Subject: Inspection vehicle for wind farm foundations

Hello,

We survey gravity foundations and need a tethered underwater inspection vehicle that also maps concrete in stereo. Today we hire divers for close work, and that is slow. We would take 40 a year for our own crews and partners.

It works at 300 m in sea water of up to 30 °C. It must push at least 400 N ahead, 200 N sideways and 100 N up or down, and pitch no more than 5 degrees at full vertical thrust, or the maps smear. It should hang neutral or slightly light. The pilot's camera must look at least 75 degrees up and down, and a second, lower view must follow it by at least 45 degrees each way. The stereo pair needs its lenses at least 150 mm apart. The payload rating is 14 kg, and the mapping equipment may use all of it. That equipment must come off without opening a sealed housing.

Our basket takes 1.6 m long, 0.85 m wide and 0.95 m high, with the cameras in any position. The davit takes 95 kg, on a two-leg sling, and we reckon with three times the weight when the ship rolls. The tether is ours: 12 mm, aramid braid, three power cores and four signal pairs, 500 V DC, 2,150 W at the vehicle. It can snatch at 2,250 N.

Price it for the middle of the market. You build subsea equipment in small batches: the volume pays for simple moulds for one or two large shells and no hardened tooling, and two fitters assemble each vehicle. On deck, our crew must be able to change a thruster with hand tools.

Regards,
Survey operations

## Design

**Thrust and a level picture**

At 300 m the sea presses with 1,025 × 9.81 × 300 = 3.0 MPa. The other hard cases are the 2,250 N snatch, the hoist at three times the weight, and thrust.

I want one thruster type. A 186 mm duct with 300 W of motor should give about 130 N. With separate ahead and sideways thrusters I need four for 400 N and two more for 200 N. Four level thrusters turned 30 degrees off the centreline do both: 4 × 130 × cos 30° = 450 N ahead and 4 × 130 × sin 30° = 260 N sideways. At 45 degrees, ahead falls to 368 N and misses. A fifth thruster stands upright for heave.

Roll and pitch are left to weight: foam on top, metal below. The upright thruster should push through the centre of mass, but its duct and the lifting gear compete for that place. I hang it on the rear beam on 45 mm spacers and notch the front beam for its strut, which puts its axis 43.5 mm aft of my origin. I estimate the centre of mass 14 mm ahead of the origin, so the lever is about 57 mm and the moment 130 × 0.057 = 7.4 N m. With some 88 N m per radian of righting moment, that is 7.4 / 88 = 0.084 rad, or about 4.8 degrees. A steel ballast plate of 6.7 kg, bolted under the third cross member and reaching aft of it, draws the weight down and aft. At the skid's feet, 0.2 m lower, it would give 12 N m per radian more and a pitch of about 4 degrees, but there it would count as mapping equipment, which would then come to about 20 kg against a rating of 14.

**Keeping 3 MPa out**

A propeller shaft through a rotary seal is a wear part, five times over. I use a magnetic coupling across a closed titanium wall instead. The wall is 0.8 mm thick at 16.3 mm radius, so it sees 3.0 × 16.3 / 0.8 = 61 MPa. The coupling slips at 2.8 N m when a rope jams the propeller.

The propeller needs 2 N m at 1,200 rpm. A motor that fits the 56 mm pod gives 0.43 N m from a 32 mm stack, so direct drive would need about 150 mm of stack. A bought 5:1 planetary reducer does it: 0.43 × 5 × 0.95 = 2.04 N m. The hub runs in water on plastic bushes, with renewable thrust washers. The thrust passes through the thin titanium wall, but adds less than 2 MPa there.

The round housings are turned from 6061, most of them hard anodised, and their joints have static O-rings. Thrusters, tilt unit and bottles share one 56 mm mouth, cap and board size. The junction box has a 100 mm bore and 9 mm of wall under its clamp grooves, which gives 21 MPa. Its 12 mm lids see about 65 MPa, and between the socket bores 65 × 27.8/11.8 = 153 MPa, against a yield of 240 MPa. The largest window is 35 mm of acrylic over a 106 mm bore, at 1.24 × 3.0 × (53/35)² = 8.5 MPa.

**Two cameras, one motor**

The pilot's camera sits in a notch in the bow and turns 90 degrees each way. I put it at about 2.3 kg, 0.12 m off its axis: 2.7 N m in air. The bought gear motor gives 8 N m, which leaves room for the cradle and its lamp, the seal, the leads and the lower camera. A second motor for the lower view would bring a second rotary pressure seal. A link from a 40 mm crank to a 50 mm one avoids it: over the full travel it rocks the lower camera 49 degrees one way and 56 the other, and the longer lower crank never lines up with the link.

If the camera hits a wall, a slip clutch gives way: 2 faces × 0.18 × 2,700 N × 14 mm = 13.6 N m. After a slip the tilt has to be zeroed again.

**Pulling, lifting and floating**

For the side frames and cross members I weigh aluminium against polypropylene. Each kilogram of aluminium weighs 0.62 kg in sea water and needs foam to carry it, while polypropylene floats. So the frames are 25 mm polypropylene sheet, routed, and the members are sawn bar. The screws into the members' ends pull on steel cross dowels, and the M8 bolts run in stainless sleeves, because plastic creeps under preload.

Polypropylene cannot carry the hoist across its width, so two stays under each beam take the load down to the side frames. The front eye bears about four fifths; I size it for 2,250 N and the stern eye for 560 N. Each front stay then pulls 1,125 × 330/240 = 1,550 N, which is 25 MPa under the pin in its acetal fork.

The tether's braid is potted in a stainless cone held in a post between deck and hull, near the thrust line. It leaves at 45 degrees upward, clear of the rear thrusters' flow. Straight aft, the snatch puts about 14 MPa into the post beside its bore and 17 MPa into the rear cross member, against a yield near 30 MPa. Along the tether's 45 degrees it also lifts with 1,590 N. If the member bears that alone, it sees 795 × 260/4,800 = 43 MPa and yields, so it needs a steel plate along it.

The hull is rotation-moulded polyethylene and the fairing vacuum-formed ASA; those two shells take the mould money. The moulded width varies, so the beams' ends are shimmed. The floats are cut from PVC foam of 250 kg/m³, which crushes only at 5 MPa.

**The mapping skid**

A welded frame of aluminium tube carries the stereo camera, with its lenses 165 mm apart. Its lamps hang from arms 265 mm off the centreline, so that less of the lit haze lies in front of the lenses. The housing is milled from acetal. A boss on its cover props the long 22 mm walls: free at the edge they would see 38 MPa, propped less than half of that. The skid comes off with four M8 bolts, one plug at the junction box, three lamp plugs at the skid's own bottle, and a few clips and ties.

**Wiring, building and service**

A bought converter makes 48 V. Five thrusters at 6.3 A, two halogen pendants at 1.6 A and about 2.4 A for the rest come to 37 A, or 1,780 W of its 2,000 W. Each port has its own fuse. Leads run in two steel trays and along the stays, and the looms let a lid come 130 mm out before anything is unplugged.

The fitters build from the hull down: tilt unit, beams, thrusters and tow post, then stays, deck and side frames. Cameras, skid, plugs and tether follow, and floats and fairing close it. A thruster is held by four M6 screws and has one plug; the upright one needs the fairing off first.

**Check against the brief**

- Depth: stresses are below yield on paper; every housing is to be pressure tested.
- Thrust 450, 260 and 130 N: calculated, to be tested. Sideways and up assume full thrust in reverse, which a duct seldom gives. Each thruster must show 100 N backwards, or its blades and duct must change.
- Pitch about 4.8 degrees: estimated, to be tested, with very little in hand. If it exceeds 5, the drive must hold the thrust nearer to 100 N, which gives 3.7 degrees.
- Tilt 90 degrees each way, lower view 49 and 56 degrees, lens spacing 165 mm: met.
- Size: met. Length is 1,390 mm with the bend restrictor, width 728 mm over the side floats, and height 825 mm with the camera tilted 45 degrees up.
- Mass: I budgeted 76 kg, 60 for the vehicle and 16 for the skid and other additions. Added up piece by piece, with wiring and the dense foam, it comes to about 86 kg, which is 10 over that budget but under 95; to be weighed.
- Neutral trim: missed in the warmest sea. I estimate only 0.2 kg of spare lift, and the thinner water at 30 °C takes 84 × 0.003 = 0.25 kg. Foam must be added, and each vehicle is trimmed in a tank.
- Payload: a cross member carries 14 kg at 4 MPa, or 12 MPa in the hoist, and the mapping equipment adds up to about 13 kg: 20 kg with ballast at its feet, less the 6.7 kg that hangs from the vehicle's own deck instead. That is too near 14 to call met before it is weighed; any excess must come off the skid's frame. Any further tool must bring its own foam.
- Hoist and snatch: calculated, and the upward snatch stays open until the rear cross member is reinforced; a proof lift and a pull test are to follow.
- Supply: 1,780 W at 48 V leaves 370 W for the converter's losses. Its temperature in 30 °C water is to be tested.
- Mapping equipment off without opening a housing: met.
- Thruster change on deck: to be tried with a crew. Two M4 screws of its own hold the threaded ring that backs a level thruster to the hull's floor, and two more hold the threaded plate behind the upright one to the rear beam. Without them ring and plate would lie loose once the four thruster screws are out, and somebody would have to fish for them under the floats. The sleeves and spacers do come off with the thruster, and go back on its screws.
- Tooling: met, with moulds for two shells only. Price: not costed; parts and the two fitters' hours, at 40 a year, have to be before release.

I won't release the model that follows until the pitch, measured in the tank, is below 5 degrees.

design.py (build123d, millimetres) builds the pieces and their assembly, and ends with product, the parts list, where each made piece names the folder of its shop programs. Its other words: bodies: what moves as one, the first standing still; joins: how the copies of a body hold; joints: a tree, each at 0 in the pose drawn; loops: pins that close a linkage; couples: gears, screws, belts and cables; order: each copy with the way it comes from, and how far; show: about six seconds of the product at work; yearly: how many are made in a year; spec: the ratings, loads, sizes and flows of such a product; drives: what moves each axis; tools: tool points with their payload; balances: it walks, flies, swims or balances; harnesses: wires and cables with their ends, holds and runs, cut to length. Part 1 of 5:

FILE: design.py
"""Tethered inspection ROV, 300 m class, on a stereo mapping skid. x to port, y aft, z up from the feet of the skid."""
import functools
import math
from bisect import bisect
from collections import namedtuple
from itertools import accumulate

from build123d import *


SIDES = (1, -1)
PORT, STARBOARD, AFT, AHEAD, UP, DOWN = (1, 0, 0), (-1, 0, 0), (0, 1, 0), (0, -1, 0), (0, 0, 1), (0, 0, -1)
PITCH = {3: 0.5, 4: 0.7, 5: 0.8, 6: 1, 8: 1.25, 12: 1.75}  # ISO 261 coarse
CLEAR = {3: 3.4, 4: 4.5, 5: 5.5, 6: 6.6, 8: 9}  # ISO 273 medium
LEAD_IN, PLAY, PRESS, BOARD_T, BOARD_HOLE = 0.5, 0.1, 0.005, 1.6, 3.2
LIMITER_HOLE = {6: 10.2, 8: 14}  # a stainless sleeve through plastic takes the bolt's preload: 6 N m on M6, 15 N m on M8
LIMITER = {d: hole - 2 * PLAY for d, hole in LIMITER_HOLE.items()}
WASHER_T, LARGE_WASHER = 1.6, (24, 2)  # ISO 7089 M6 and M8; ISO 7093 M8

# Skid
DECK = 250  # top of the rails, on which the vehicle stands
TUBE, TUBE_WALL, RAIL_W, RAIL_H = 25, 2, 20, 40
UPRIGHT_X, UPRIGHT_Y, RAIL_X = 242.5, 387.5, 265
RAIL_FRONT, RAIL_BACK, ARM_L, TOP_BAR_L = -400, 480, 280, 594
RUNNER_Z, RAIL_Z = 45, DECK - RAIL_H / 2
SPAN = 2 * UPRIGHT_X - TUBE
SPLICE_W, SPLICE_H, SPLICE_L, SPLICE_SCREWS = 15, 35, 110, (12, 37)
TUBE_SLEEVE_D = 12  # takes a through screw's pull off the tube's walls
SILL_W, SILL_T, SILL_Z = 25, 8, 2
TRIM_FLOAT, TRIM_CORNER, TRIM_FLOAT_X, TRIM_TIES = (86, 25, 22), 2, 251, (222, 282)
WEIGHT_D, WEIGHT_H, WEIGHT_X = 70, 20, -285
SKID_LUG, SKID_BOLT_X = (40, 6), 230  # angles welded inside the rails, for the bolts through the cross members
ARM_TIP_SCREW = ARM_L - 10

# Plastic parts the aluminium pieces from each other, so the skid and the housings have anodes of their own, on bare seats
ANODE, ANODE_X = (32, 12), 100
STUD_ANODE, SMALL_ANODE, ANODE_STUD = (16, 12), (10, 12), 5

# Side frames and lower deck; outlines are (y, z, corner radius)
WIDTH, FRAME_T, FRAME_EDGE = 600, 25, 8
INSIDE = WIDTH / 2 - FRAME_T
FRAME_OUTLINE = [(-450, 335, 85), (-220, DECK, 40), (515, DECK, 45), (515, 686, 45), (130, 731, 3000), (-290, 740, 500), (-450, 718, 70)]
FRAME_OPENINGS = [[(-402, 366, 55), (-222, 302, 50), (468, 302, 40), (468, 596, 30), (-402, 596, 30)],
                  [(-402, 648, 14), (-250, 648, 16), (-195, 703, 16), (-402, 694, 30)],
                  [(-175, 648, 16), (165, 644, 16), (218, 690, 16), (-115, 705, 20)],
                  [(245, 641, 14), (465, 637, 12), (465, 664, 12), (292, 683, 18)]]
SIDE_SCREW_Z, SIDE_SCREWS, HEAD_SINK, FRAME_SINK, FLANGE_SEAT = 614, (-310, -180, 295, 390, 470), 7, 5, 14.5
MEMBER_W, MEMBER_H, MEMBER_Y, MEMBER_SCREW = 50, 28, (-172, -55, 215, 425), 15
MEMBER_TOP = DECK + MEMBER_H
BALLAST, BALLAST_Y = (484, 144, 12), 264  # hangs from the third member and reaches aft of it, clear of the vertical thruster's flow
DOWEL_D, DOWEL_L, DOWEL_IN = 10, 20, 30  # cross dowel M6, and its distance from the end of a member
TRAY_X, TRAY_W, TRAY_H, TRAY_T, TRAY_FRONT, TRAY_L = 192, 46, 28, 1.5, -280, 730
TRAY_TIES = (-230, -120, 10, 120, 290, 370)
BRACKET_T, TRAY_SLANT = 6, 20
STAY_D, STAY_FOOT, STAY_HEAD, LUG_R = 12, (252, 312), (26, 552), 10  # a stay's line meets the frame between its foot's two screws
FOOT_PLATE, FOOT_PLATE_Z, HEAD_PLATE, HEAD_SCREW_X = (46, 20, 8), 288, (128, 24, 8), 52
FORK_D, FORK_L, FORK_EYE, FORK_SLOT, FORK_GAP, FORK_THREAD, STAY_THREAD = 22, 62, 10, 28, BRACKET_T + 0.2, 22, 30
FORK_SEAT = 8.2  # from the fork's middle to the spot faces under its pin's head and nut
STAY_SPAN = math.dist(STAY_FOOT, STAY_HEAD)
STAY_L = round(STAY_SPAN - 2 * (FORK_L - FORK_EYE) + 2 * 18)

# Tow point, on the thrust line: the tether's aramid braid is potted in a cone, which a keeper holds by two flats in the knee of a post.
# It leads the tether up, out of the rear thrusters' flow, and leaves the tail to the plug a bend of eight diameters
TOW_POST, POST_DOWEL_IN, TETHER_D = (50, 60), 22, 12
TOW_AT, TOW_RISE, TOW_KNEE = (478, 432), 45, 29  # y and z where the termination enters the post, its angle, and how far below it the knee lies
TERMINATION_D, TERMINATION_FLATS, TERMINATION_HEAD, TERMINATION_FLANGE, TERMINATION_TAIL = 32, 26, 12, (40, 4), (24, 26)
POTTING_BORE, POTTING_CONE, RESTRICTOR_L = 14, (22, 50), 250
TOW_KEEPER, KEEPER_SCREW = (50, 56, 6), (15, 26)

# Hull, fairing and floats
HULL_NOSE, HULL_STERN, HULL_TOP, HULL_CHIN, HULL_BELLY, HULL_STEP = -465, 505, 642, 559, 580, (-126, -92)
HULL_WALL, HULL_BILGE, HULL_EDGE, HULL_CORNER, HULL_WAY = 6, 20, 8, 25, 25
NOTCH_HALF, NOTCH_BACK, NOTCH_FLARE, NOSE_INNER = 65, -190, -392, 112
BEAM_Y, BEAM_T, BEAM_TOP, TOWER_HALF = MEMBER_Y[1:3], 25, 635, 60
STRUT_NOTCH = (14, 607, 24)  # half width at its floor, the floor, and half width at its top
FAIRING_POST_D, FAIRING_POSTS = 20, [(s * 58, -82) for s in SIDES]
BEAM_SHIM = (25, 24, 3)  # picked from 1 to 5 thick, to suit the moulded hull
HUMP_X, HUMP_HALF, HUMP_WIDEST, FAIRING_SKIRT, FAIRING_RIM, FAIRING_WALL = 172, 100, 634, 640, 646, 2.9
HUMP_CREST = [(-456, 756), (-300, 759), (-100, 760), (100, 755), (300, 741), (490, 722)]
HUMP_ROWS = [(y, -HUMP_HALF, HUMP_HALF, 2 * HUMP_WIDEST - top, top, 2.45, HUMP_WIDEST) for y, top in HUMP_CREST]
HUMP_ENDS = dict(start=(100, "dome"), end=(80, "dome"))
VALLEY_FRONT, VALLEY_BACK, VALLEY_TOP, VALLEY_EDGE, VALLEY_BLEND, FAIRING_SCREW_X = -184, 450, 700, 64, 10, 45
VENT_D, VENTS = 25, [((HUMP_X, -412, 738), (0, -0.6, 0.8)), *[((HUMP_X + s * 60, -380, 737), (s * 0.6, -0.24, 0.76)) for s in SIDES], ((HUMP_X, 380, 732), UP)]
CREST_VENT_D, CREST_VENT = 8, (HUMP_X, *HUMP_CREST[2])  # lets the last air out of a hump
BUMPER_X, BUMPER_Z, BUMPER_L, BUMPER_H, BUMPER_T, BUMPER_EDGE, BUMPER_SEAM = 197, 608, 138, 40, 20, 16, 1
STRIP_L, STRIP_H, STRIP_SEAT, BUMPER_SCREW = 104, 25, 9, 35
SIDE_FLOAT, SIDE_FLOAT_AT, SIDE_FLOAT_BOLTS, SIDE_FLOAT_BOLT_Z = (560, 152, 64), (-80, 669), (-270, 110), 625  # length and bolts
MAIN_FLOAT, MAIN_FLOAT_AT, MAIN_FLOAT_EDGE = (142, 814, 92), (187, -11), 58
NOSE_FLOAT, NOSE_FLOAT_AT = (168, 198, 59), (172, -226)
WAIST_FLOAT, WAIST_FLOAT_AT = (160, 240, 48), (180, 80)
STERN_FLOAT, STERN_FLOAT_AT = (206, 194, 38), (155, 328)
VALLEY_FLOAT, VALLEY_FLOAT_AT = (114, 194, 46), (244, 648)  # y and z of its front lower edge
SIDE_FLOAT_EDGE, MAIN_FLOAT_CORNER = 10, MAIN_FLOAT_EDGE + 4
FLOAT_SEAT = 30  # foam under a float's washer
FLOAT_FOAM, FLOAT_SKIN = "rigid closed-cell PVC buoyancy foam HCP 50, 250 kg/m3, crush 5 MPa, for 300 m", "two-pack polyurethane"

# Pressure pods: thrusters, tilt unit and bottles share one cap, mouth and board; z runs from the cap's tip
POD_D, POD_BORE, POD_THREAD, POD_LAND, POD_GROOVE = 56, 45, 50, 52, 49.7
POD_MOUTH, POD_SHOULDER, POD_PORT, POD_BAY = 14, 26, 34, 40
POD_BOARD_D, POD_BOARD_Z, POD_POST = 44, 15, 18.5
POWER_HOLE, SUPPLY_HOLES, PHASE_HOLES = 1.7, [(-4.5, -13.5), (-1, -13.5)], [(k * 9, 14) for k in (-1, 0, 1)]  # in the drive board, for AWG16
GLAND_THREAD, GLAND_D, GLAND_IN, GLAND_OUT, GLAND_LONG = 10, 14, 6, 16, 20  # penetrator M10 x 1, sealed on its face as in ISO 9974

# Thrusters
THRUSTER_Z, VECTOR, FRONT_NOSE, REAR_NOSE, LIFT_NOSE_Z = 445, 30, (122, -287), (218, 312), 568
STATOR_D, STATOR_BORE, STATOR_Z, STACK, WINDING, AIR_GAP, ROTOR_BORE = 44, 31, 53, 32, 4, 0.6, 16
CARRIER_T, TAIL_BEARING_Z, HOUSING_END, SLEEVE_D, TAIL_THREAD = 7, 90, 128, 50, 48
CARRIER_WAY = 45.4  # the bore is relieved past the side port, so that the carrier is pressed over its own length only
REDUCTION, REDUCER_D, REDUCER_Z, REDUCER_PILOT, REDUCER_SCREW_R, OUTPUT_D = 5, 42, 100, (22, 1.5), 17.5, 10
SUN, SUN_Z, PLANET_CARRIER = (4, 8.5, 8), 101, (24, 12)  # the sun's bore, diameter and width
WIRE_HOLE_D, WIRE_HOLE = 9, (6, 15.5)
MAGNET_Z, MAGNET_L, INNER_MAGNET_D, OUTER_MAGNET, COUPLING_PIN_Z = 144, 30, 30, (34, 44), 138
CAN_BORE, CAN_D, CAN_ROOT, CAN_END, STEM_D, STEM_END = 31, 32.6, 134, 178, 12, 201
HUB_D, HUB_END, BUSH_D, BUSH_L, BUSH_FLANGE = 50, 192, 16, 4, (32, 3)  # a flange bears 130 N at 0.23 MPa and 1.5 m/s
THRUST_WASHER_T, STEM_FLAT, WATER_GROOVE, FLUSH_D = 2, 5, (3, 1.5), 3  # the hub pumps water through the bushes' grooves and out of three holes
HUB_FRONT, HUB_BORE, JOURNAL_D = CAN_ROOT + 2, OUTER_MAGNET[1] + PLAY, 36
PROPELLER_D, PROPELLER_PITCH, BLADES, BLADE_Z, BLADE_ANGLES = 184.4, 125, 3, 150, (60, 105)
BLADE_SECTIONS = [(23, 22, 9), (40, 40, 6.5), (66, 70, 4.5), (93, 102, 2.5)]  # radius, width seen along the axis, thickness
DUCT_BORE, DUCT_D, DUCT_TAIL_D, DUCT_Z, DUCT_L = 186, 216, 202, 80, 90
STRUT_Z, STRUT_T, FOOT_W, FOOT_T, PAD_W, PAD_R, FOOT_SCREW, FOOT_DOWEL_R = 42, 10, 46, 8, 20, 109, (16, 98.5), 99.5
PLATE, PLATE_Z, PLATE_SCREWS, PAD_SCREWS = (96, 60, 5), 51, (80, 38), [(s * 15, z) for s in SIDES for z in (48, 61)]
PAD_FLANGE, CAP_RECESS = (42, 5.5), (22, 0.5)
BACKING_T, BACKING_RING, STRUT_ANODE = 8, (64, 120), (0, -38, DUCT_Z)
RING_HOLD, PLATE_HOLD = 46, 38  # two small screws keep a backing ring or plate in place while its thruster is off
MOUNT_R = PAD_R + PLATE[2]
SPACER_D, SPACER_COLLAR = 14, (22, 2)
LIFT_SPACER = 45  # brings the vertical thruster up to the front beam, as near the centre of mass as it can go
LIFT_Y = BEAM_Y[1] - BEAM_T / 2 - LIFT_SPACER - MOUNT_R

# Camera tilt: the upper platform is driven, and a link rocks the lower one.
# The lower crank is the longer, so that it never comes into line with the link.
TILT_AXIS, LOW_AXIS, TILT_RANGE, CRANK, LOW_CRANK = (-360, 605), (-315, 370), 90, 40, 50
LINK_L = math.hypot(math.dist(TILT_AXIS, LOW_AXIS), LOW_CRANK - CRANK)
LINK_LEAN = math.atan2(LOW_AXIS[0] - TILT_AXIS[0], TILT_AXIS[1] - LOW_AXIS[1])
CRANK_AT, LOW_CRANK_AT = ((-r * math.cos(LINK_LEAN), -r * math.sin(LINK_LEAN)) for r in (CRANK, LOW_CRANK))
LINK_T, LINK_X, LINK_JOGGLE, LINK_BOW, LINK_EYE = 4, (54, 68), (75, 104), 24, 8
CHEEK_T, HUB_FLANGE, HUB_SCREW_R, WALL_SCREW_R, TILT_SPIGOT = 5, (30, 8), 11.5, 23, 36
TILT_MOTOR_D, TILT_MOTOR_L, MOTOR_PLATE_T, MOTOR_SCREW_R, TILT_FACE = 42, 96, 6, 17.5, 172
MOTOR_KEEPER, KEEPER_GROOVE, SEAL_SUPPORT_T, TILT_ANODE_Z = (10, 14, 2), 49, 3, 158
PIVOT_FLOAT, PIVOT_BORE, PIVOT_LAND = 1.5, 12, 6  # the idle pivot is set in line with the tilt shaft before its screws are tightened
GEAR_SHAFT, GEAR_KEY = (10, 28), (3, 20)  # the gear motor's shaft, with a key DIN 6885 A 3 x 3 x 20: 157 MPa at 16 N m
# A slip clutch grips the port cheek between two linings. Two disc springs press with 2700 N, and at a wet friction of 0.18 it gives way at 14 N m
LINING, CLUTCH_FLANGE_T, CLUTCH_RECESS, CLUTCH_WEAR, CLUTCH_PIN_R = (22, 34, 1.5), 10.5, 2.5, 1, 8
PRESSURE_PLATE_T, CLUTCH_SPRING, SPRING_FITTED = 4, (25, 12.2, 1.5), 1.64  # 2.05 high when free
LOW_BRACKET_X, EYE_PLAY, LOW_CLIP = 62, 0.3, (15, 18)  # the clip of the low camera's lead, on its cradle's back
BRACKET_BOLTS, BRACKET_BOLT_L = (86, 124), 70  # a bolt and a flush stud through the front member
BRACKET_BACKING, BRACKET_SLEEVE_WALL = (62, 24, 3), 1.5
BRACKET_TIE_D, BRACKET_TIE_AT = 12, (-258, 304)
Cradle = namedtuple("Cradle", "width base front saddle start back seat axis bands")  # y and z from the axis that it turns on, or from its middle
UPPER_CRADLE = Cradle(88, 14, -105, 60, -105, -28, 62, 82, (-68,))
LOW_CRADLE = Cradle(104, 14, -70, 50, -22, 42, 44, 71, (24,))
BOX_CRADLE = Cradle(88, 7, -155, 70, -25, 155, 60, 68, (-5, 80))
LOW_DROP, UPPER_CHEEK_SCREWS, LOW_CHEEK_SCREWS = 36, (-95, -52), (-40, 5)
CRADLE_CHANNEL, CRADLE_POCKET, CRADLE_POCKETS = (32, 3), (10, 10), [(s * 26, y) for s in SIDES for y in (-86, -40)]  # under the upper cradle
CRADLE_PILOT_X = 23  # pilot holes for a fitting, in the low cradle's front edge

# Cameras and lamps; z runs aft from the bezel's face
# At 3 MPa the acrylic windows see about 10 MPa, in bending and on their seats. Each O-ring is stretched 1% into a groove in the seat, well inside the window's rim
Port = namedtuple("Port", "bezel mouth aperture lip window pane thread seal cord bore body length floor")
UPPER_CAMERA = Port(146, 136, 130, 3, 138, 35, 140, 118, 2.5, 106, 124, 135, 123)
LOW_CAMERA = Port(100, 82, 60, 9, 93, 24, 95, 77, 2.5, 70, 88, 130, 118)
LAMP = Port(58, 45, 40, 5, 50, 12, 52, 40, 2, 36, 44, 62, 32)
FACE_GROOVE = {2: (2.7, 1.5), 2.5: (3.3, 1.9)}  # width and depth by cord, ISO 3601-2
CENTRE_LAMP = LAMP._replace(bezel=67, mouth=54)
UPPER_FACE, LOW_FACE, CAMERA_POST, FACE_PLATE_T, CAMERA_ANODE = -156, -85, 60, 2, (0, -25)
UPPER_POSTS, LOW_POSTS = [(x, y) for x in (-34, 34) for y in (-34, 34)], [(-30, 0), (30, 0)]
MODULE, MODULE_SCREWS, LENS_D = (50, 50, 36), [(-21, -21), (21, -21)], 42
LAMP_SCREW_Z, LAMP_FLAT, LAMP_SPACER, LED_BOARD_D, LED_SCREW = 44, 20.5, 11, 35, 13.5
LED_WAY, LED_WAY_D = (2.8, 0), 3  # the wires come up through the LED board
LAMP_WAY_D, LAMP_ANODE, PENDANT_ANODE_Z = 4, (0, -13), 28  # 4 mm of metal part the dry wire way from the wet screw hole
SKID_LAMP_Y, SPOT_LAMP, CENTRE_LAMP_Y = -615, (200, -470, 450), -134
PENDANT, PENDANT_D, PENDANT_H, COLLAR_D, COLLAR_H, COLLAR_THREAD = (230, -365), 78, 35, 80, 34, 72
DOME_D, DOME_WALL, DOME_FLANGE, DOME_SEAT, DOME_TIP, PENDANT_PORT = 62, 5, (70, 8), 54, 136, 13.5
COLLAR_LAND, COLLAR_LOCK_Z, SET_SCREW = (COLLAR_THREAD - 2, 44), 40, (4, 5)  # two set screws lock the collar, which carries the spot lamp
STRAP_W, STRAP_T, BAND_W, BAND_T, BAND_SINK = 16, 4, 12, 0.7, 1

# Stereo camera; z runs aft from the front of its housing
STEREO, STEREO_AT, STEREO_EDGE, STEREO_WALL, STEREO_BAY = (338, 104, 95), (-440, 195), 40, 22, 45
BASELINE, BARREL_D, BARREL_L, BARREL_SEAT, CAMERA_BORE = 165, 84, 53, 16, 46
STEREO_WINDOW, RING, RING_SCREW_R = (60, 16), (86, 52, 8), 36
COVER_T, COVER_BOSS, CARRIER_PLATE, HANGER, HANGER_SCREW, CLAMP_Z = 9, 2.5, (230, 58, 4), (220, 112, 3), 40, -22
HEAT_BAR, HEAT_BAR_Y, HEAT_BAR_SCREWS, GAP_PAD_T = (200, 8, 37), 24, (-78, -26, 26, 78), 2

# Junction box and bottles
BOX_AT, BOX_D, BOX_BORE, BOX_L, LID_T, LID_SPIGOT = (108, 150), 120, 100, 190, 12, 12
BOX_Z = MEMBER_TOP + BOX_CRADLE.axis
PORTS, PORT_R, LID_SCREW_R, PORT_BOARD_D, PORT_BOARD_BORE, PORT_BOARD_Z = 7, 32, 55, 86, 16, 18
SOCKET_D, SOCKET_THREAD, SOCKET_NUT, SOCKET_RING_Z, SOCKET_KEY = 16, 15, (19, 4), 7, (2, 10.5)  # the key's diameter and reach
LID_ANODE = (0, -51, 0)
FEED_HOLE, FEED_HOLES = 3.2, [(-3.5, 12.5), (3.5, 12.5)]  # for the converter's wires
EARTH_R, EARTH_POST, EARTH_WAY, EARTH_RING = 14.5, 12, 9.5, 0.8  # two posts on each lid, through its board, one to a wire
CONVERTER, SINK_TOP = (60, 26, 100), -36
FEED_FUSE, FUSE_BLADE, FUSE_PITCH, FUSE_SINK = (11, 3.8, 8.8), (2.8, 0.8, 7.5), 8.1, 5  # mini blade fuse ISO 8820-3 type F
BOTTLE_FLOOR, BOTTLE_L, BOTTLE_PORT_R = 65, 77, 17
BOTTLE_ANODE = (0, -22, BOTTLE_L)
ANGLE, ANGLE_AT, ANGLE_ROLL, ANGLE_L = (80, 55, 6), (-158, -410), 22, 90
NAV_AT = (0, 425)
BOX_BANDS = [sum(MEMBER_Y[1:3]) / 2 + y for y in BOX_CRADLE.bands]
Connector = namedtuple("Connector", "bore floor mouth sleeve end")  # floor, mouth and the plug's end from the housing's face
SMALL_PLUG, LEAD_PLUG, TETHER_PLUG = Connector(8, 5, 12, 13, 28), Connector(12, 6, 15, 19, 43), Connector(14, 6, 15, 22, 43)
BLANKING_PLUG, LEAD_D, POWER_LEAD_D = LEAD_PLUG._replace(end=29), 5, 7
INLINE_D, INLINE_L, INLINE_SCREW, CLIP_REACH = 19, 56, -200, 12
PORT_FUSES = {"front": (5, 1, 1, 8, 3, 8, 1), "rear": (5, 1, 8, 8, 3, 8, 1)}  # amps, from the top socket round
PORT_PAIRS = {1: "VIDEO1", 6: "VIDEO2", 4: "DATA"}  # sockets whose spare pair goes up the tether
PAIR_PINS = (1, 2, 5, 6)  # a socket's supply and spare pair; pins 3 and 4 are the RS-485 bus


# ---------------------------------------------------------------- sketches and holes
Bore = namedtuple("Bore", "at along d depth pitch blind sink flat ream", defaults=(0, False, 0, False, False))


def tapped(at, along, d, depth, blind=True, pitch=None):
    return Bore(at, along, d, depth, pitch or PITCH[d], blind)


def spot_face(at, along, d, depth):
    return Bore(at, along, d, depth, flat=True)


def anode_seat(at, along):
    return tapped(at, along, 4, ANODE_STUD + 1.5)


def circle_of(radius, count, start=0):
    return [(radius * math.cos(a), radius * math.sin(a)) for a in (math.radians(start + 360 * k / count) for k in range(count))]


def corners_of(width, height):
    return [(a * width / 2, b * height / 2) for a in SIDES for b in SIDES]


def facing(at, z_dir, x_dir=None):
    return Plane(origin=at, x_dir=x_dir, z_dir=z_dir).location


def drill(holes):
    """Cuts the holes. A blind thread has three pitches of core hole and the drill's point under it."""
    for h in holes:
        level = Plane(origin=h.at, z_dir=h.along).offset
        cuts = [Solid.make_cylinder(h.d / 2, h.depth, level(0))]
        if h.blind:
            core, end = (h.d - h.pitch) / 2, h.depth + 3 * h.pitch
            cuts += [Solid.make_cylinder(core, end, level(0)), Solid.make_cone(core, 0, 0.6 * core, level(end))]
        if h.sink:
            cuts.append(Solid.make_cone(h.sink / 2, 0, h.sink / 2, level(0)))
        add(cuts, mode=Mode.SUBTRACT, clean=False)


def outline(points):
    """A closed outline through (u, v); a third number rounds that corner, or chamfers it if negative."""
    with BuildSketch(mode=Mode.PRIVATE) as sketch:
        Polygon(*[p[:2] for p in points], align=None)
        for u, v, size in (p for p in points if len(p) > 2):
            corner = sketch.vertices().sort_by_distance((u, v, 0))[0]
            fillet(corner, size) if size > 0 else chamfer(corner, -size)
    face = sketch.sketch.face()
    return face if face.normal_at().Z > 0 else -face


def half_section(points):
    """The half section of a turned piece through (diameter, z), with corners as for an outline."""
    return Plane.XZ * outline([(p[0] / 2, *p[1:]) for p in points])


def sleeve(bore, outside, z0, z1):
    return half_section([(bore, z0), (outside, z0), (outside, z1), (bore, z1)])


def bent_section(path, t):
    """Sheet of thickness t along a centre line, bent at an inner radius of 1.5 t."""
    ways = [(Vector(b) - Vector(a)).normalized() for a, b in zip(path, path[1:])]
    edges = []
    for side in SIDES:
        edge = []
        for point, before, after in zip(path, [ways[0], *ways], [*ways, ways[-1]]):
            corner = Vector(point) + Vector(UP).cross(before + after) * (side * t / 2 / (1 + before.dot(after)))
            turn = before.cross(after).Z * side
            edge.append((corner.X, corner.Y) if abs(turn) < 1e-9 else (corner.X, corner.Y, t * (1.5 if turn > 0 else 2.5)))
        edges += edge[::side]
    return outline(edges)


def tube_section(width, height, wall=TUBE_WALL):
    with BuildSketch(mode=Mode.PRIVATE) as sketch:
        Rectangle(width, height)
        Rectangle(width - 2 * wall, height - 2 * wall, mode=Mode.SUBTRACT)
    return sketch.sketch


def taut_loop(corners, thickness, radius=0):
    """A band drawn tight over corners, given anticlockwise, and over a round of that radius at the origin."""
    def tangent(point, way):
        angle = math.atan2(point[1], point[0]) + way * math.acos(radius / math.hypot(*point))
        return radius * math.cos(angle), radius * math.sin(angle)

    with BuildSketch(mode=Mode.PRIVATE) as sketch:
        if radius:
            Circle(radius)
            corners = [(0, 0), tangent(corners[0], -1), *corners, tangent(corners[-1], 1)]
        add(outline(corners))
        held = sketch.sketch
        offset(amount=thickness)
        add(held, mode=Mode.SUBTRACT)
    return sketch.sketch


def section(x, y0, y1, z0, z1, n, mid, slope, side):
    """The outline across X at x: y0 to y1 wide at height mid, z0 to z1 high. n: 2 an ellipse, 3 full, 6 nearly square; (above, below) if they differ. Both halves lean in from mid by slope, the draft."""
    y, half, edges = (y0 + y1) / 2, (y1 - y0) / 2, []
    for high, power in zip((z1 - mid, z0 - mid), n if isinstance(n, tuple) else (n, n)):
        if abs(high) < 1e-6:
            edges.append(Edge.make_line((x, y1, mid), (x, y0, mid)))
            continue
        lean = min(slope * abs(high), 0.6 * half)
        turns = [k * math.pi / 400 for k in range(401)]
        rise = [abs(math.sin(t)) ** (2 / power) if 0 < k < 400 else 0 for k, t in enumerate(turns)]
        fine = [Vector(x, y + (half - lean * r) * math.copysign(abs(math.cos(t)) ** (2 / power), math.cos(t)), mid + high * r) for t, r in zip(turns, rise)]
        run = [0, *accumulate((b - a).length for a, b in zip(fine, fine[1:]))]
        spots = [(bisect(run, s := run[-1] * k / 12) - 1, s) for k in range(1, 12)]
        points = [fine[0], *(fine[i] + (fine[i + 1] - fine[i]) * ((s - run[i]) / (run[i + 1] - run[i])) for i, s in spots), fine[-1]]
        ways = [Vector(0, -lean, way * high).normalized() * (run[-1] / 12) for way in (1, -1)]
        edges.append(Edge.make_spline(points, ways, parameters=list(range(13)), scale=False))
    return Wire([edges[side < 0], Edge.make_line((x, y0, mid), (x, y1, mid))] if side else edges)


def rounded(s, depth, how):
    """Rows that close the end s over depth: a "dome", a barrel about "y" or "z" (which narrows at its tip, for draft), or "flat" with an edge of that radius."""
    x, y0, y1, z0, z1, n, mid = s
    y, out = (y0 + y1) / 2, []
    for f in (0.12, 0.2, 0.3, 0.4, 0.5, 0.6, 0.7, 0.8, 0.87, 0.93, 0.97, 0.99, 1):
        fy, fz = {"dome": (f, f), "y": (1, f), "z": (f, 1 - (1 - f) ** 4 * 1.3), "flat": (1, 1)}[how]
        edge = abs(depth) * (1 - f) * (how == "flat")
        out.append((x + depth * (1 - math.sqrt(1 - f * f)), y + (y0 - y) * fy + edge, y + (y1 - y) * fy - edge, mid + (z0 - mid) * fz + edge, mid + (z1 - mid) * fz - edge, n, mid))
    return out


def even(rows):
    """Rows at even steps, on curves that pass through the given ones and never overshoot them: a loft through uneven sections bulges."""
    flat = [(*r[:5], *(r[5] if isinstance(r[5], tuple) else (r[5], r[5])), r[6]) for r in rows]
    steps = [math.hypot(b[0] - a[0], max(abs(v - u) for u, v in zip(a[1:5], b[1:5]))) for a, b in zip(flat, flat[1:])]
    rates = [[(v - u) / h for u, v in zip(a, b)] for a, b, h in zip(flat, flat[1:], steps)]
    slopes = [rates[0], *([2 * p * q / (p + q) if p * q > 0 else 0 for p, q in zip(a, b)] for a, b in zip(rates, rates[1:])), rates[-1]]
    out, count = [], min(max(round(sum(steps) / 15), 20), 72)
    for i in range(count):
        s, k = i * sum(steps) / (count - 1), 0
        while k < len(steps) - 1 and s > steps[k]:
            s, k = s - steps[k], k + 1
        t, h = s / steps[k], steps[k]
        r = [(1 + 2 * t) * (1 - t) ** 2 * a + t * (1 - t) ** 2 * h * p + t * t * (3 - 2 * t) * b + t * t * (t - 1) * h * q for a, b, p, q in zip(flat[k], flat[k + 1], slopes[k], slopes[k + 1])]
        out.append((*r[:5], (r[5], r[6]), r[7]))
    return out


def laid(rows, wall, start, end, past):
    rows = [(*r[:5], r[5] if len(r) > 5 else 2.5, r[6] if len(r) > 6 else (r[3] + r[4]) / 2) for r in rows]
    if wall:
        slope = lambda k, i: (rows[min(k + 1, len(rows) - 1)][i] - rows[max(k - 1, 0)][i]) / (rows[min(k + 1, len(rows) - 1)][0] - rows[max(k - 1, 0)][0])
        rows = [(r[0], *(r[i] + wall * math.hypot(1, slope(k, i)) * (1 if i % 2 else -1) for i in range(1, 5)), *r[5:]) for k, r in enumerate(rows)]
    for way, how in ((1, start), (-1, end)):
        first, rest = (rows[0], rows[1:]) if way > 0 else (rows[-1], rows[-2::-1])
        first = (first[0] + way * (wall if how else -past * bool(wall)), *first[1:])
        rows = ((rounded(first, way * max(how[0] - wall, 1), how[1]) if how else [first]) + rest)[::way]
    return even(rows)


def body(rows, wall=0.0, start=None, end=None, side=0, past=1.0, draft=1.5, at=Plane.XY):
    """A smooth solid along X through rows (x, y0, y1, z0, z1, n, mid); n and mid may be left off; mid = z0 (a flat bottom) is for solid bodies with square or dome ends only.
    start, end: (depth, "dome", "y", "z" or "flat") closes that end inside the first or last x, round or with an edge radius, and the next row lies further in than depth; None cuts it square and leaves it open.
    With wall: the room inside, which runs past an open end. side: 1 or -1 gives only what lies above or below mid; a room then reaches 1 past it, so that a half shell is the one less the other. at: where X, Y and Z lie."""
    rows = [(*r[:6], r[6] - side * bool(wall)) for r in laid(rows, wall, start, end, past)]
    near = [(rows[max(k - 1, 0)], rows[min(k + 1, len(rows) - 1)]) for k in range(len(rows))]
    steep = [min(math.hypot(1, max(abs(b[1] - a[1]), abs(b[2] - a[2])) / (b[0] - a[0])), 4) for a, b in near]
    return Solid.make_loft([at * section(*r, math.tan(math.radians(draft)) * s, side) for r, s in zip(rows, steep)])


# ---------------------------------------------------------------- skid: tubes run along z from 0, with y up
def sleeved(at, along, depth=TUBE):
    """A sleeve goes in through the near wall and stands on the far one."""
    return [Bore(at, along, CLEAR[6], depth), Bore(at, along, TUBE_SLEEVE_D + 0.2, TUBE_WALL)]


UPRIGHT_HOLES = [h for z in (RUNNER_Z, RAIL_Z) for h in sleeved((-TUBE / 2, 0, z), PORT)]  # screwed to the splice bars in front; open behind, to let the air out


def make_upright():
    with BuildPart() as tube:
        extrude(tube_section(TUBE, TUBE), DECK)
        drill(UPRIGHT_HOLES)
    return tube.part


TOP_BAR_HOLES = [h for s in SIDES for h in sleeved((0, TUBE / 2, TOP_BAR_L / 2 + s * HANGER_SCREW), AHEAD)]
TOP_BAR_HOLES += sleeved((0, -TUBE / 2, TOP_BAR_L / 2 + WEIGHT_X), AFT) + sleeved((TUBE / 2, 0, TOP_BAR_L / 2 + INLINE_SCREW), STARBOARD)


def make_top_bar():
    with BuildPart() as tube:
        extrude(tube_section(TUBE, TUBE), TOP_BAR_L)
        drill(TOP_BAR_HOLES)
    return tube.part


TIE_BAR_HOLES = [h for s in SIDES for h in sleeved((0, TUBE / 2, SPAN / 2 + s * ANODE_X), AHEAD)]
TIE_BAR_HOLES += [Bore((0, TUBE / 2, SPAN / 2), AHEAD, CLEAR[6], TUBE)]  # floods and drains it


def make_tie_bar():
    with BuildPart() as tube:
        extrude(tube_section(TUBE, TUBE), SPAN)
        drill(TIE_BAR_HOLES)
    return tube.part


def make_sill():
    with BuildPart() as bar:
        with BuildSketch():
            Rectangle(SILL_W, SILL_T)
        extrude(amount=SPAN)
    return bar.part


RUNNER_HOLES = [Bore((RAIL_W / 2, 0, RAIL_BACK + UPRIGHT_Y), STARBOARD, CLEAR[6], RAIL_W)]


def make_runner():  # two below, and two above as the rails that the vehicle stands on
    with BuildPart() as tube:
        extrude(tube_section(RAIL_W, RAIL_H), RAIL_BACK - RAIL_FRONT)
        drill(RUNNER_HOLES)
    return tube.part


RUNNER_ARM_HOLES = [Bore((0, RAIL_H / 2, z), AHEAD, CLEAR[6], TUBE_WALL) for z in SPLICE_SCREWS]
RUNNER_ARM_HOLES += [Bore((RAIL_W / 2, s * RAIL_H / 4, z), STARBOARD, 5, RAIL_W) for z in SPLICE_SCREWS for s in SIDES]
ARM_LAMP_Z = RAIL_FRONT - SKID_LAMP_Y - LAMP_SCREW_Z
LAMP_ARM_HOLES = RUNNER_ARM_HOLES + sleeved((0, RAIL_H / 2, ARM_LAMP_Z), AHEAD, RAIL_H) + [Bore((0, RAIL_H / 2, ARM_LAMP_Z + step), AHEAD, CLEAR[6], RAIL_H) for step in (45, 90)]
LAMP_ARM_HOLES += [Bore((0, -RAIL_H / 2, ARM_TIP_SCREW), AFT, CLEAR[6], TUBE_WALL)]


def make_runner_arm(holes=RUNNER_ARM_HOLES):
    with BuildPart() as tube:
        extrude(tube_section(RAIL_W, RAIL_H), ARM_L)
        drill(holes)
    return tube.part


def make_lamp_arm():
    return make_runner_arm(LAMP_ARM_HOLES)


SPLICE_LIFT = RAIL_H / 2 - TUBE_WALL - SPLICE_H / 2
SPLICE_BAR_HOLES = [tapped((0, SPLICE_H / 2, SPLICE_L / 2 + z), AHEAD, 6, 16) for z in SPLICE_SCREWS]
SPLICE_BAR_HOLES += [tapped((SPLICE_W / 2, -SPLICE_LIFT, SPLICE_L / 2 + RAIL_FRONT + UPRIGHT_Y), STARBOARD, 6, SPLICE_W, blind=False)]


def make_splice_bar():
    with BuildPart() as bar:
        with BuildSketch():
            Rectangle(SPLICE_W, SPLICE_H)
        extrude(amount=SPLICE_L)
        drill(SPLICE_BAR_HOLES)
    return bar.part


def plain_spacer(screw, outside, length):
    with BuildPart() as spacer:
        revolve(half_section([(CLEAR[screw], 0), (outside, 0, -0.3), (outside, length, -0.3), (CLEAR[screw], length)]), Axis.Z)
    return spacer.part


def make_bar_sleeve():
    return plain_spacer(6, TUBE_SLEEVE_D, TUBE - TUBE_WALL)


def make_arm_sleeve():
    return plain_spacer(6, TUBE_SLEEVE_D, RAIL_H - TUBE_WALL)


SKID_LUG_HOLES = [Bore((RAIL_X - RAIL_W / 2 - SKID_BOLT_X, 0, 0), AFT, CLEAR[8], SKID_LUG[1])]


def make_skid_lug():
    leg, wall = SKID_LUG
    with BuildPart() as lug:
        extrude(outline([(0, 0), (leg, 0), (leg, wall), (wall, wall), (wall, leg), (0, leg)]), leg / 2, both=True)
        drill(SKID_LUG_HOLES)
    return lug.part


def make_bottle_angle():
    long, short, wall = ANGLE
    with BuildPart() as angle:
        extrude(outline([(0, 0), (long, 0), (long, wall), (wall, wall), (wall, short), (0, short)]), ANGLE_L)
    return angle.part


def make_trim_weight():
    with BuildPart() as weight:
        revolve(half_section([(CLEAR[6], 0), (WEIGHT_D, 0, -1), (WEIGHT_D, WEIGHT_H, -1), (12, WEIGHT_H), (12, WEIGHT_H - HEAD_SINK), (CLEAR[6], WEIGHT_H - HEAD_SINK)]), Axis.Z)
    return weight.part


def make_trim_float():
    with BuildPart() as block:
        with BuildSketch():
            RectangleRounded(*TRIM_FLOAT[:2], TRIM_CORNER)
        extrude(amount=TRIM_FLOAT[2])
    return block.part


# ---------------------------------------------------------------- side frames and lower deck
FRAME_SCREWS = [(y, SIDE_SCREW_Z) for y in SIDE_SCREWS + BEAM_Y]
FRAME_SCREWS += [(y + s * MEMBER_SCREW, DECK + MEMBER_H / 2) for y in MEMBER_Y for s in SIDES]
FRAME_SCREWS += [(y + s * MEMBER_SCREW, FOOT_PLATE_Z) for y in BEAM_Y for s in SIDES]


def frame_holes(side):
    face, inward = side * FRAME_T / 2, (0, 0, -side)
    holes = [h for p in FRAME_SCREWS for h in (spot_face((*p, face), inward, FLANGE_SEAT, FRAME_SINK), Bore((*p, face), inward, CLEAR[6], FRAME_T))]
    return holes + [tapped((y, SIDE_FLOAT_BOLT_Z, face), inward, 6, FRAME_T, blind=False) for y in SIDE_FLOAT_BOLTS]


PORT_FRAME_HOLES, STARBOARD_FRAME_HOLES = map(frame_holes, SIDES)


def make_port_frame(holes=PORT_FRAME_HOLES):
    with BuildPart() as frame:
        extrude(outline(FRAME_OUTLINE), FRAME_T / 2, both=True)
        for opening in FRAME_OPENINGS:
            extrude(outline(opening), FRAME_T, both=True, mode=Mode.SUBTRACT)
        fillet(frame.faces().filter_by(Plane.XY).edges(), FRAME_EDGE)
        drill(holes)
    return frame.part


def make_starboard_frame():
    return make_port_frame(STARBOARD_FRAME_HOLES)


MEMBER_DOWELS = corners_of(2 * (INSIDE - DOWEL_IN), 2 * MEMBER_SCREW)
CROSS_MEMBER_HOLES = [Bore((*p, MEMBER_H), DOWN, DOWEL_D + 0.2, (MEMBER_H + DOWEL_L) / 2, blind=True) for p in MEMBER_DOWELS]  # a dowel stands on the floor, level with its screw
CROSS_MEMBER_HOLES += [Bore((*p, 0), UP, 3, (MEMBER_H - DOWEL_L) / 2) for p in MEMBER_DOWELS]  # drains it, and takes a pin to push the dowel out
CROSS_MEMBER_HOLES += [Bore((s * SKID_BOLT_X, 0, MEMBER_H), DOWN, LIMITER_HOLE[8], MEMBER_H) for s in SIDES]
CROSS_MEMBER_HOLES += [tapped((s * x, 0, MEMBER_H), DOWN, 6, MEMBER_H, blind=False) for s in SIDES for x in (TRAY_X, BOX_AT[0])]
POST_SCREWS = corners_of(2 * MEMBER_SCREW, 2 * MEMBER_SCREW)
CROSS_MEMBER_HOLES += [Bore((*p, MEMBER_H), DOWN, CLEAR[6], MEMBER_H) for p in POST_SCREWS]
CROSS_MEMBER_HOLES += [Bore((s * INSIDE, k * MEMBER_SCREW, MEMBER_H / 2), (-s, 0, 0), 7, DOWEL_IN + 15, blind=True) for s in SIDES for k in SIDES]
FRONT_MEMBER_HOLES = CROSS_MEMBER_HOLES + [Bore((s * x, -MEMBER_W / 2, MEMBER_H / 2), AFT, LIMITER_HOLE[6], MEMBER_W) for s in SIDES for x in BRACKET_BOLTS]


def make_cross_member(holes=CROSS_MEMBER_HOLES):
    with BuildPart() as member:
        with BuildSketch():
            Rectangle(2 * INSIDE, MEMBER_W)
        extrude(amount=MEMBER_H)
        drill(holes)
    return member.part


def make_front_member():
    return make_cross_member(FRONT_MEMBER_HOLES)


def make_member_sleeve():
    return plain_spacer(8, LIMITER[8], MEMBER_H)


BALLAST_PLATE_HOLES = [tapped((s * SKID_BOLT_X, MEMBER_Y[2] - BALLAST_Y, BALLAST[2]), DOWN, 8, BALLAST[2], blind=False) for s in SIDES]


def make_ballast_plate():  # draws the centre of mass down, and aft toward the vertical thruster, and takes nothing of the skid's payload
    with BuildPart() as plate:
        with BuildSketch():
            RectangleRounded(*BALLAST[:2], 8)
        extrude(amount=BALLAST[2])
        drill(BALLAST_PLATE_HOLES)
    return plate.part


def make_bracket_sleeve():
    return make_ring(LIMITER[6] - 2 * BRACKET_SLEEVE_WALL, LIMITER[6], MEMBER_W)


def make_bracket_backing():
    with BuildPart() as plate:
        with BuildSketch():
            RectangleRounded(*BRACKET_BACKING[:2], 3)
            with GridLocations(BRACKET_BOLTS[1] - BRACKET_BOLTS[0], 0, 2, 1):
                Circle(CLEAR[6] / 2, mode=Mode.SUBTRACT)
        extrude(amount=BRACKET_BACKING[2])
    return plate.part


TRAY_HALF = (TRAY_W - TRAY_T) / 2
CABLE_TRAY_PATH = [(-TRAY_HALF, TRAY_H), (-TRAY_HALF, TRAY_T / 2), (TRAY_HALF, TRAY_T / 2), (TRAY_HALF, TRAY_H)]


def make_cable_tray():
    with BuildPart() as tray:
        extrude(bent_section(CABLE_TRAY_PATH, TRAY_T), TRAY_L)
        fillet(tray.edges().filter_by(Axis.X).group_by(Axis.Z)[0].group_by(Axis.Y)[-1], 6)
        chamfer(tray.edges().filter_by(Axis.X).group_by(Axis.Z)[-1].group_by(Axis.Y)[-1], TRAY_SLANT)
        drill([Bore((0, TRAY_T, y - TRAY_FRONT), AHEAD, CLEAR[8], TRAY_T) for y in MEMBER_Y])
        drill([Bore((TRAY_W / 2, TRAY_H / 2, y - TRAY_FRONT), STARBOARD, 7, TRAY_W) for y in TRAY_TIES])  # for cable ties
    return tray.part


FOOT_PLATE_HOLES = [tapped((s * MEMBER_SCREW, 0, FOOT_PLATE[2]), DOWN, 6, FOOT_PLATE[2], blind=False) for s in SIDES]
HEAD_PLATE_HOLES = [Bore((s * HEAD_SCREW_X, 0, HEAD_PLATE[2]), DOWN, CLEAR[6], HEAD_PLATE[2]) for s in SIDES]


def make_foot_plate(size=FOOT_PLATE, holes=FOOT_PLATE_HOLES):
    with BuildPart() as plate:
        with BuildSketch():
            RectangleRounded(*size[:2], 3)
        extrude(amount=size[2])
        drill(holes)
    return plate.part


def make_head_plate():
    return make_foot_plate(HEAD_PLATE, HEAD_PLATE_HOLES)


def make_stay_foot():  # the lug, welded square on its plate
    (x, z), root = STAY_FOOT, INSIDE - FOOT_PLATE[2]
    with BuildPart() as foot:
        extrude(outline([(root, MEMBER_TOP + 1), (root, z + LUG_R, LUG_R + 4), (x - LUG_R, z + LUG_R, LUG_R), (x - LUG_R, z - LUG_R / 2, LUG_R), (root - 4, MEMBER_TOP + 1)]), BRACKET_T / 2, both=True)
        drill([Bore((x, z, BRACKET_T / 2), DOWN, CLEAR[6], BRACKET_T)])
    return foot.part


def make_stay_head():  # the lug of two stays, welded square on its plate
    x, z = STAY_HEAD
    with BuildPart() as head:
        extrude(outline(mirrored([(x + LUG_R + 4, HULL_BELLY - HEAD_PLATE[2]), (x + LUG_R, z - LUG_R, LUG_R)])), BRACKET_T / 2, both=True)
        drill([Bore((s * x, z, BRACKET_T / 2), DOWN, CLEAR[6], BRACKET_T) for s in SIDES])
    return head.part


def make_stay_rod():  # M12 at both ends
    with BuildPart() as rod:
        Cylinder(STAY_D / 2, STAY_L)
    return rod.part


STAY_FORK_HOLES = [tapped((0, 0, FORK_L - FORK_EYE), DOWN, STAY_D, FORK_THREAD), Bore((0, FORK_D / 2, 0), AHEAD, 6.2, FORK_D)]
STAY_FORK_HOLES += [spot_face((0, s * FORK_D / 2, 0), (0, -s, 0), FLANGE_SEAT, FORK_D / 2 - FORK_SEAT) for s in SIDES]


def make_stay_fork():
    with BuildPart() as fork:
        revolve(half_section([(0, -FORK_EYE), (FORK_D, -FORK_EYE, -2), (FORK_D, FORK_L - FORK_EYE, -1), (0, FORK_L - FORK_EYE)]), Axis.Z)
        with BuildSketch(Plane.XY.offset(-FORK_EYE)):
            Rectangle(2 * FORK_D, FORK_GAP)
        extrude(amount=FORK_SLOT, mode=Mode.SUBTRACT)
        drill(STAY_FORK_HOLES)
    return fork.part


TOW_WAY = Vector(AFT).rotate(Axis.X, TOW_RISE)
TOW_FRAME = facing((0, *TOW_AT), TOW_WAY, STARBOARD)
POST_DOWEL_Z = (MEMBER_TOP + POST_DOWEL_IN, HULL_BELLY - POST_DOWEL_IN)


def on_post(*point):
    """A point of the termination's frame in the post's: y, z and x of the vehicle."""
    x, y, z = (TOW_FRAME * Pos(*point)).position
    return y, z, x


TOW_POST_HOLES = [Bore(on_post(0, 0), (TOW_WAY.Y, TOW_WAY.Z, 0), TERMINATION_D, TOW_POST[1])]
TOW_POST_HOLES += [tapped(on_post(s * KEEPER_SCREW[0], KEEPER_SCREW[1]), (TOW_WAY.Y, TOW_WAY.Z, 0), 6, 16) for s in SIDES]
TOW_POST_HOLES += [Bore((MEMBER_Y[3] + s * MEMBER_SCREW, z, TOW_POST[0] / 2), DOWN, DOWEL_D + 0.2, TOW_POST[0]) for s in SIDES for z in POST_DOWEL_Z]
TOW_POST_HOLES += [Bore((MEMBER_Y[3] + y, z, x), way, 7, POST_DOWEL_IN + 11, blind=True) for x, y in POST_SCREWS for z, way in ((MEMBER_TOP, AFT), (HULL_BELLY, AHEAD))]


def make_tow_post():
    (y, z, _), slope = on_post(0, -TOW_KNEE), math.tan(math.radians(TOW_RISE))
    front, back, apex = MEMBER_Y[3] - TOW_POST[1] / 2, MEMBER_Y[3] + TOW_POST[1] / 2, y + TOW_POST[1] / TOW_WAY.Y
    inner, outer = (y - front) / slope, (apex - back) / slope
    with BuildPart() as post:
        extrude(outline([(front, MEMBER_TOP), (front, z - inner, 8), (y, z, 8), (front, z + inner, 8), (front, HULL_BELLY),
                         (back, HULL_BELLY), (back, z + outer, 8), (apex, z, 40), (back, z - outer, 8), (back, MEMBER_TOP)]), TOW_POST[0] / 2, both=True)
        drill(TOW_POST_HOLES)
    return post.part


# The termination, its keeper, potting and bend restrictor: z runs along the tether from the post's front face
TAIL_START, CONE_END = TOW_POST[1] + TERMINATION_FLANGE[1], POTTING_CONE[1] - TERMINATION_HEAD
TAIL_END = TAIL_START + TERMINATION_TAIL[1]


FLATS_Z = (-TOW_KEEPER[2] - 0.5, 1)


def make_tether_termination():  # the keeper takes the tether's pull and its twist by the flats
    shank, seat = TERMINATION_D - 2 * PLAY, TOW_POST[1]
    with BuildPart() as socket:
        revolve(half_section([(POTTING_CONE[0], -TERMINATION_HEAD), (shank, -TERMINATION_HEAD, -1), (shank, seat),
                              (TERMINATION_FLANGE[0], seat, -LEAD_IN), (TERMINATION_FLANGE[0], TAIL_START, -LEAD_IN), (TERMINATION_TAIL[0], TAIL_START), (TERMINATION_TAIL[0], TAIL_END, -1),
                              (POTTING_BORE, TAIL_END, -1), (POTTING_BORE, CONE_END)]), Axis.Z)
        with BuildSketch(Plane.XY.offset(FLATS_Z[0])), GridLocations(TERMINATION_FLATS + TERMINATION_D, 0, 2, 1):
            Rectangle(TERMINATION_D, TERMINATION_D)
        extrude(amount=FLATS_Z[1] - FLATS_Z[0], mode=Mode.SUBTRACT)
    return socket.part


def make_tow_keeper():
    with BuildPart() as keeper:
        with BuildSketch():
            with Locations((0, KEEPER_SCREW[1] + 10 - TOW_KEEPER[1] / 2)):
                RectangleRounded(*TOW_KEEPER[:2], 5)
            with Locations((0, -TOW_KEEPER[1] / 2)):
                RectangleRounded(TERMINATION_FLATS + 0.3, TOW_KEEPER[1] + TERMINATION_D + 1, 6, mode=Mode.SUBTRACT)
            with Locations([(s * KEEPER_SCREW[0], KEEPER_SCREW[1]) for s in SIDES]):
                Circle(CLEAR[6] / 2, mode=Mode.SUBTRACT)
        extrude(amount=-TOW_KEEPER[2])
    return keeper.part


# ---------------------------------------------------------------- hull, fairing and floats, in the vehicle's frame
def thruster_frame(nose, toe):
    axis = Vector(math.sin(math.radians(toe)), math.cos(math.radians(toe)), 0)
    return facing((*nose, THRUSTER_Z), axis, Vector(UP).cross(axis))

THRUSTERS = {f"{end} {name}": thruster_frame((s * nose[0], nose[1]), s * toe)
             for end, nose, toe in (("front", FRONT_NOSE, VECTOR), ("rear", REAR_NOSE, -VECTOR)) for s, name in zip(SIDES, ("port", "starboard"))}
THRUSTERS["vertical"] = Pos(0, LIFT_Y, LIFT_NOSE_Z)
MOUNT_SCREWS = [(x, MOUNT_R, PLATE_Z + z) for x, z in corners_of(*PLATE_SCREWS)]
RING_SCREWS = [(0, MOUNT_R, PLATE_Z + s * RING_HOLD) for s in SIDES]
FLARE_WAY = Vector(NOTCH_FLARE - HULL_NOSE, NOSE_INNER - NOTCH_HALF, 0).normalized()
NOSE_SCREWS = [((s * (NOTCH_HALF + NOSE_INNER) / 2, (NOTCH_FLARE + HULL_NOSE) / 2, BUMPER_Z), (s * FLARE_WAY.X, FLARE_WAY.Y, 0)) for s in SIDES]
WALL_SCREWS = [(TILT_AXIS[0] + y, TILT_AXIS[1] + z) for y, z in circle_of(WALL_SCREW_R, 4, 45)]
PENDANT_SCREW, HULL_CLIPS, HULL_WAYS = 22, [(s * x, y) for x, y in ((52, -150), (120, -315)) for s in SIDES], [(0, -150), (0, 290)]

HULL_HOLES = [Bore((s * INSIDE, y, SIDE_SCREW_Z), (-s, 0, 0), CLEAR[6], HULL_WALL) for s in SIDES for y in SIDE_SCREWS + BEAM_Y]
HULL_HOLES += [Bore(tuple((frame * Pos(p)).position + (0, 0, (HULL_BELLY - HULL_CHIN) * ("rear" in name))), UP, d, HULL_WALL)
               for name, frame in THRUSTERS.items() if name != "vertical" for d, points in ((LIMITER_HOLE[6], MOUNT_SCREWS), (CLEAR[4], RING_SCREWS)) for p in points]
HULL_HOLES += [Bore((s * PENDANT[0], PENDANT[1] + k * PENDANT_SCREW, HULL_CHIN), UP, CLEAR[6], HULL_WALL) for s in SIDES for k in SIDES]
HULL_HOLES += [Bore((s * HEAD_SCREW_X, y, HULL_BELLY), UP, CLEAR[6], HULL_WALL) for s in SIDES for y in BEAM_Y]
HULL_HOLES += [Bore((s * BUMPER_X + k * BUMPER_SCREW, HULL_NOSE, BUMPER_Z), AFT, CLEAR[6], HULL_WALL) for s in SIDES for k in SIDES]
HULL_HOLES += [Bore((s * NOTCH_HALF, *TILT_AXIS), (s, 0, 0), TILT_SPIGOT + 0.5, HULL_WALL) for s in SIDES]
HULL_HOLES += [Bore((s * NOTCH_HALF, *p), (s, 0, 0), d, HULL_WALL) for s, d in zip(SIDES, (CLEAR[4], 4 + 2 * PIVOT_FLOAT)) for p in WALL_SCREWS]
HULL_HOLES += [Bore((x, MEMBER_Y[3] + y, HULL_BELLY), UP, CLEAR[6], HULL_WALL) for x, y in POST_SCREWS]
HULL_HOLES += [Bore(at, way, CLEAR[6], HULL_WALL) for at, way in NOSE_SCREWS]
HULL_HOLES += [Bore((*p, HULL_BELLY), UP, CLEAR[6], HULL_WALL) for p in FAIRING_POSTS]
HULL_HOLES += [Bore((*p, HULL_CHIN), UP, CLEAR[6], HULL_WALL) for p in HULL_CLIPS]
HULL_HOLES += [Bore((x, y, HULL_CHIN if y < 0 else HULL_BELLY), UP, HULL_WAY, HULL_WALL) for x, y in HULL_WAYS]  # cable ways, which also drain it
HULL_HOLES += [Bore((NAV_AT[0] + POD_D / 2 + 12, NAV_AT[1] - 50, HULL_BELLY), UP, CLEAR[6], HULL_WALL)]


def mirrored(half):
    return [(-x, *rest) for x, *rest in half] + half[::-1]


HATCH = mirrored([(INSIDE - 5.5, 440, 60), (INSIDE - 5.5, -450, 92), (NOTCH_HALF + 12, -450, 92), (NOTCH_HALF + 12, NOTCH_BACK + 12, 20)])


@functools.cache
def hull_body(wall):
    """The hull's outer body, or with a wall the room inside it."""
    plan = mirrored([(INSIDE, HULL_STERN, HULL_CORNER), (INSIDE, HULL_NOSE, HULL_CORNER), (NOSE_INNER, HULL_NOSE, 30), (NOTCH_HALF, NOTCH_FLARE, 25), (NOTCH_HALF, NOTCH_BACK, 20)])
    bow, stern = HULL_NOSE - 10, HULL_STERN + 10
    keel = [(bow, HULL_CHIN), (HULL_STEP[0], HULL_CHIN, 30), (HULL_STEP[1], HULL_BELLY, 10), (stern, HULL_BELLY), (stern, HULL_TOP), (bow, HULL_TOP)]
    with BuildPart() as hull:
        for plane, points, mode in ((Plane.XY.offset(HULL_CHIN), plan, Mode.ADD), (Plane.YZ, keel, Mode.INTERSECT)):
            with BuildSketch(plane):
                add(outline(points))
                if wall:
                    offset(amount=-wall)
            extrude(amount=WIDTH / 2, both=True, mode=mode)
        under = [e for f in hull.faces() if f.normal_at().Z < -0.5 for e in f.edges()]
        fillet([e for e in under if sum(e.is_same(other) for other in under) == 1], HULL_BILGE - wall)
        fillet(hull.faces().sort_by(Axis.Z)[-1].edges(), HULL_EDGE - wall)
    return hull.part


def make_hull():
    with BuildPart() as hull:
        add(hull_body(0))
        add(hull_body(HULL_WALL), mode=Mode.SUBTRACT)
        extrude(Plane.XY.offset(HULL_TOP - HULL_EDGE - 1) * outline(HATCH), 2 * HULL_EDGE, mode=Mode.SUBTRACT)
        with Locations((0, LIFT_Y, HULL_BELLY)):
            Cylinder(DUCT_BORE / 2, 4 * HULL_WALL, mode=Mode.SUBTRACT)  # well of the vertical thruster
        drill(HULL_HOLES)
    return hull.part


@functools.cache
def fairing_body(wall):
    """Two humps and the valley between them, or with a wall the room under them."""
    with BuildPart() as fairing:
        with Locations((0, (VALLEY_FRONT + VALLEY_BACK) / 2, HULL_TOP)):
            Box(2 * HUMP_X, VALLEY_BACK - VALLEY_FRONT - 2 * wall, 2 * (VALLEY_TOP - HULL_TOP - wall))
        fillet(fairing.edges().filter_by(Axis.X).group_by(Axis.Z)[-1], VALLEY_EDGE - wall)
        for side in SIDES:
            add(body(HUMP_ROWS, wall, at=Plane((side * HUMP_X, 0, 0), AFT, UP), **HUMP_ENDS))
        split(bisect_by=Plane.XY.offset(FAIRING_SKIRT))
        creases = [e for e in fairing.edges().filter_by(GeomType.BSPLINE) if abs(e.center().X) < HUMP_HALF and e.center().Z > FAIRING_RIM]
        fillet(creases, VALLEY_BLEND + wall)
    return fairing.part


# A two-leg sling takes an eye on each beam, ahead of and behind the vertical thruster; the front one bears four fifths
EYE_W, EYE_T, EYE_TOP, EYE_HOLE = 56, 6, 776, 28
EYE_BOLTS, STERN_EYE_BOLTS = [(s * 34, 603) for s in SIDES], [(0, LIFT_NOSE_Z + PLATE_Z), (0, 667)]
EYE_Y = [y - (BEAM_T + EYE_T) / 2 for y in BEAM_Y]
EYE_SLOT, DUCT_WAY = (EYE_W + 16, EYE_T + 10), DUCT_D + 8
FAIRING_HOLES = [Bore(tuple(Vector(s * p[0], *p[1:]) + Vector(s * n[0], *n[1:]) * 12), (-s * n[0], -n[1], -n[2]), VENT_D, 28) for s in SIDES for p, n in VENTS]
FAIRING_HOLES += [Bore((s * CREST_VENT[0], CREST_VENT[1], CREST_VENT[2] + 1), DOWN, CREST_VENT_D, 2 * FAIRING_WALL) for s in SIDES]
FAIRING_HOLES += [Bore((*p, VALLEY_TOP), DOWN, CLEAR[6], FAIRING_WALL) for p in FAIRING_POSTS + [(s * FAIRING_SCREW_X, BEAM_Y[1]) for s in SIDES]]


def make_fairing():
    with BuildPart() as fairing:
        add(fairing_body(0))
        split(bisect_by=Plane.XY.offset(FAIRING_RIM))
        add(fairing_body(FAIRING_WALL), mode=Mode.SUBTRACT)
        with BuildSketch(Plane.XY.offset(FAIRING_RIM)):
            with Locations((0, LIFT_Y)):
                Circle(DUCT_WAY / 2)
            with Locations([(0, y) for y in EYE_Y]):
                SlotOverall(*EYE_SLOT)
        extrude(amount=200, mode=Mode.SUBTRACT)
        drill(FAIRING_HOLES)
    return fairing.part


BEAM_FLOOR, HULL_INSIDE, TOWER_TOP = HULL_BELLY + HULL_WALL, INSIDE - HULL_WALL, VALLEY_TOP - FAIRING_WALL
BEAM_END = HULL_INSIDE - BEAM_SHIM[2]
BEAM_DOWELS = [(s * (HULL_INSIDE - DOWEL_IN), SIDE_SCREW_Z, 0) for s in SIDES] + [(s * HEAD_SCREW_X, BEAM_FLOOR + DOWEL_IN, 90) for s in SIDES]
BEAM_HOLES = [Bore((x, z, BEAM_T / 2), DOWN, DOWEL_D + 0.2, BEAM_T) for x, z, _ in BEAM_DOWELS]
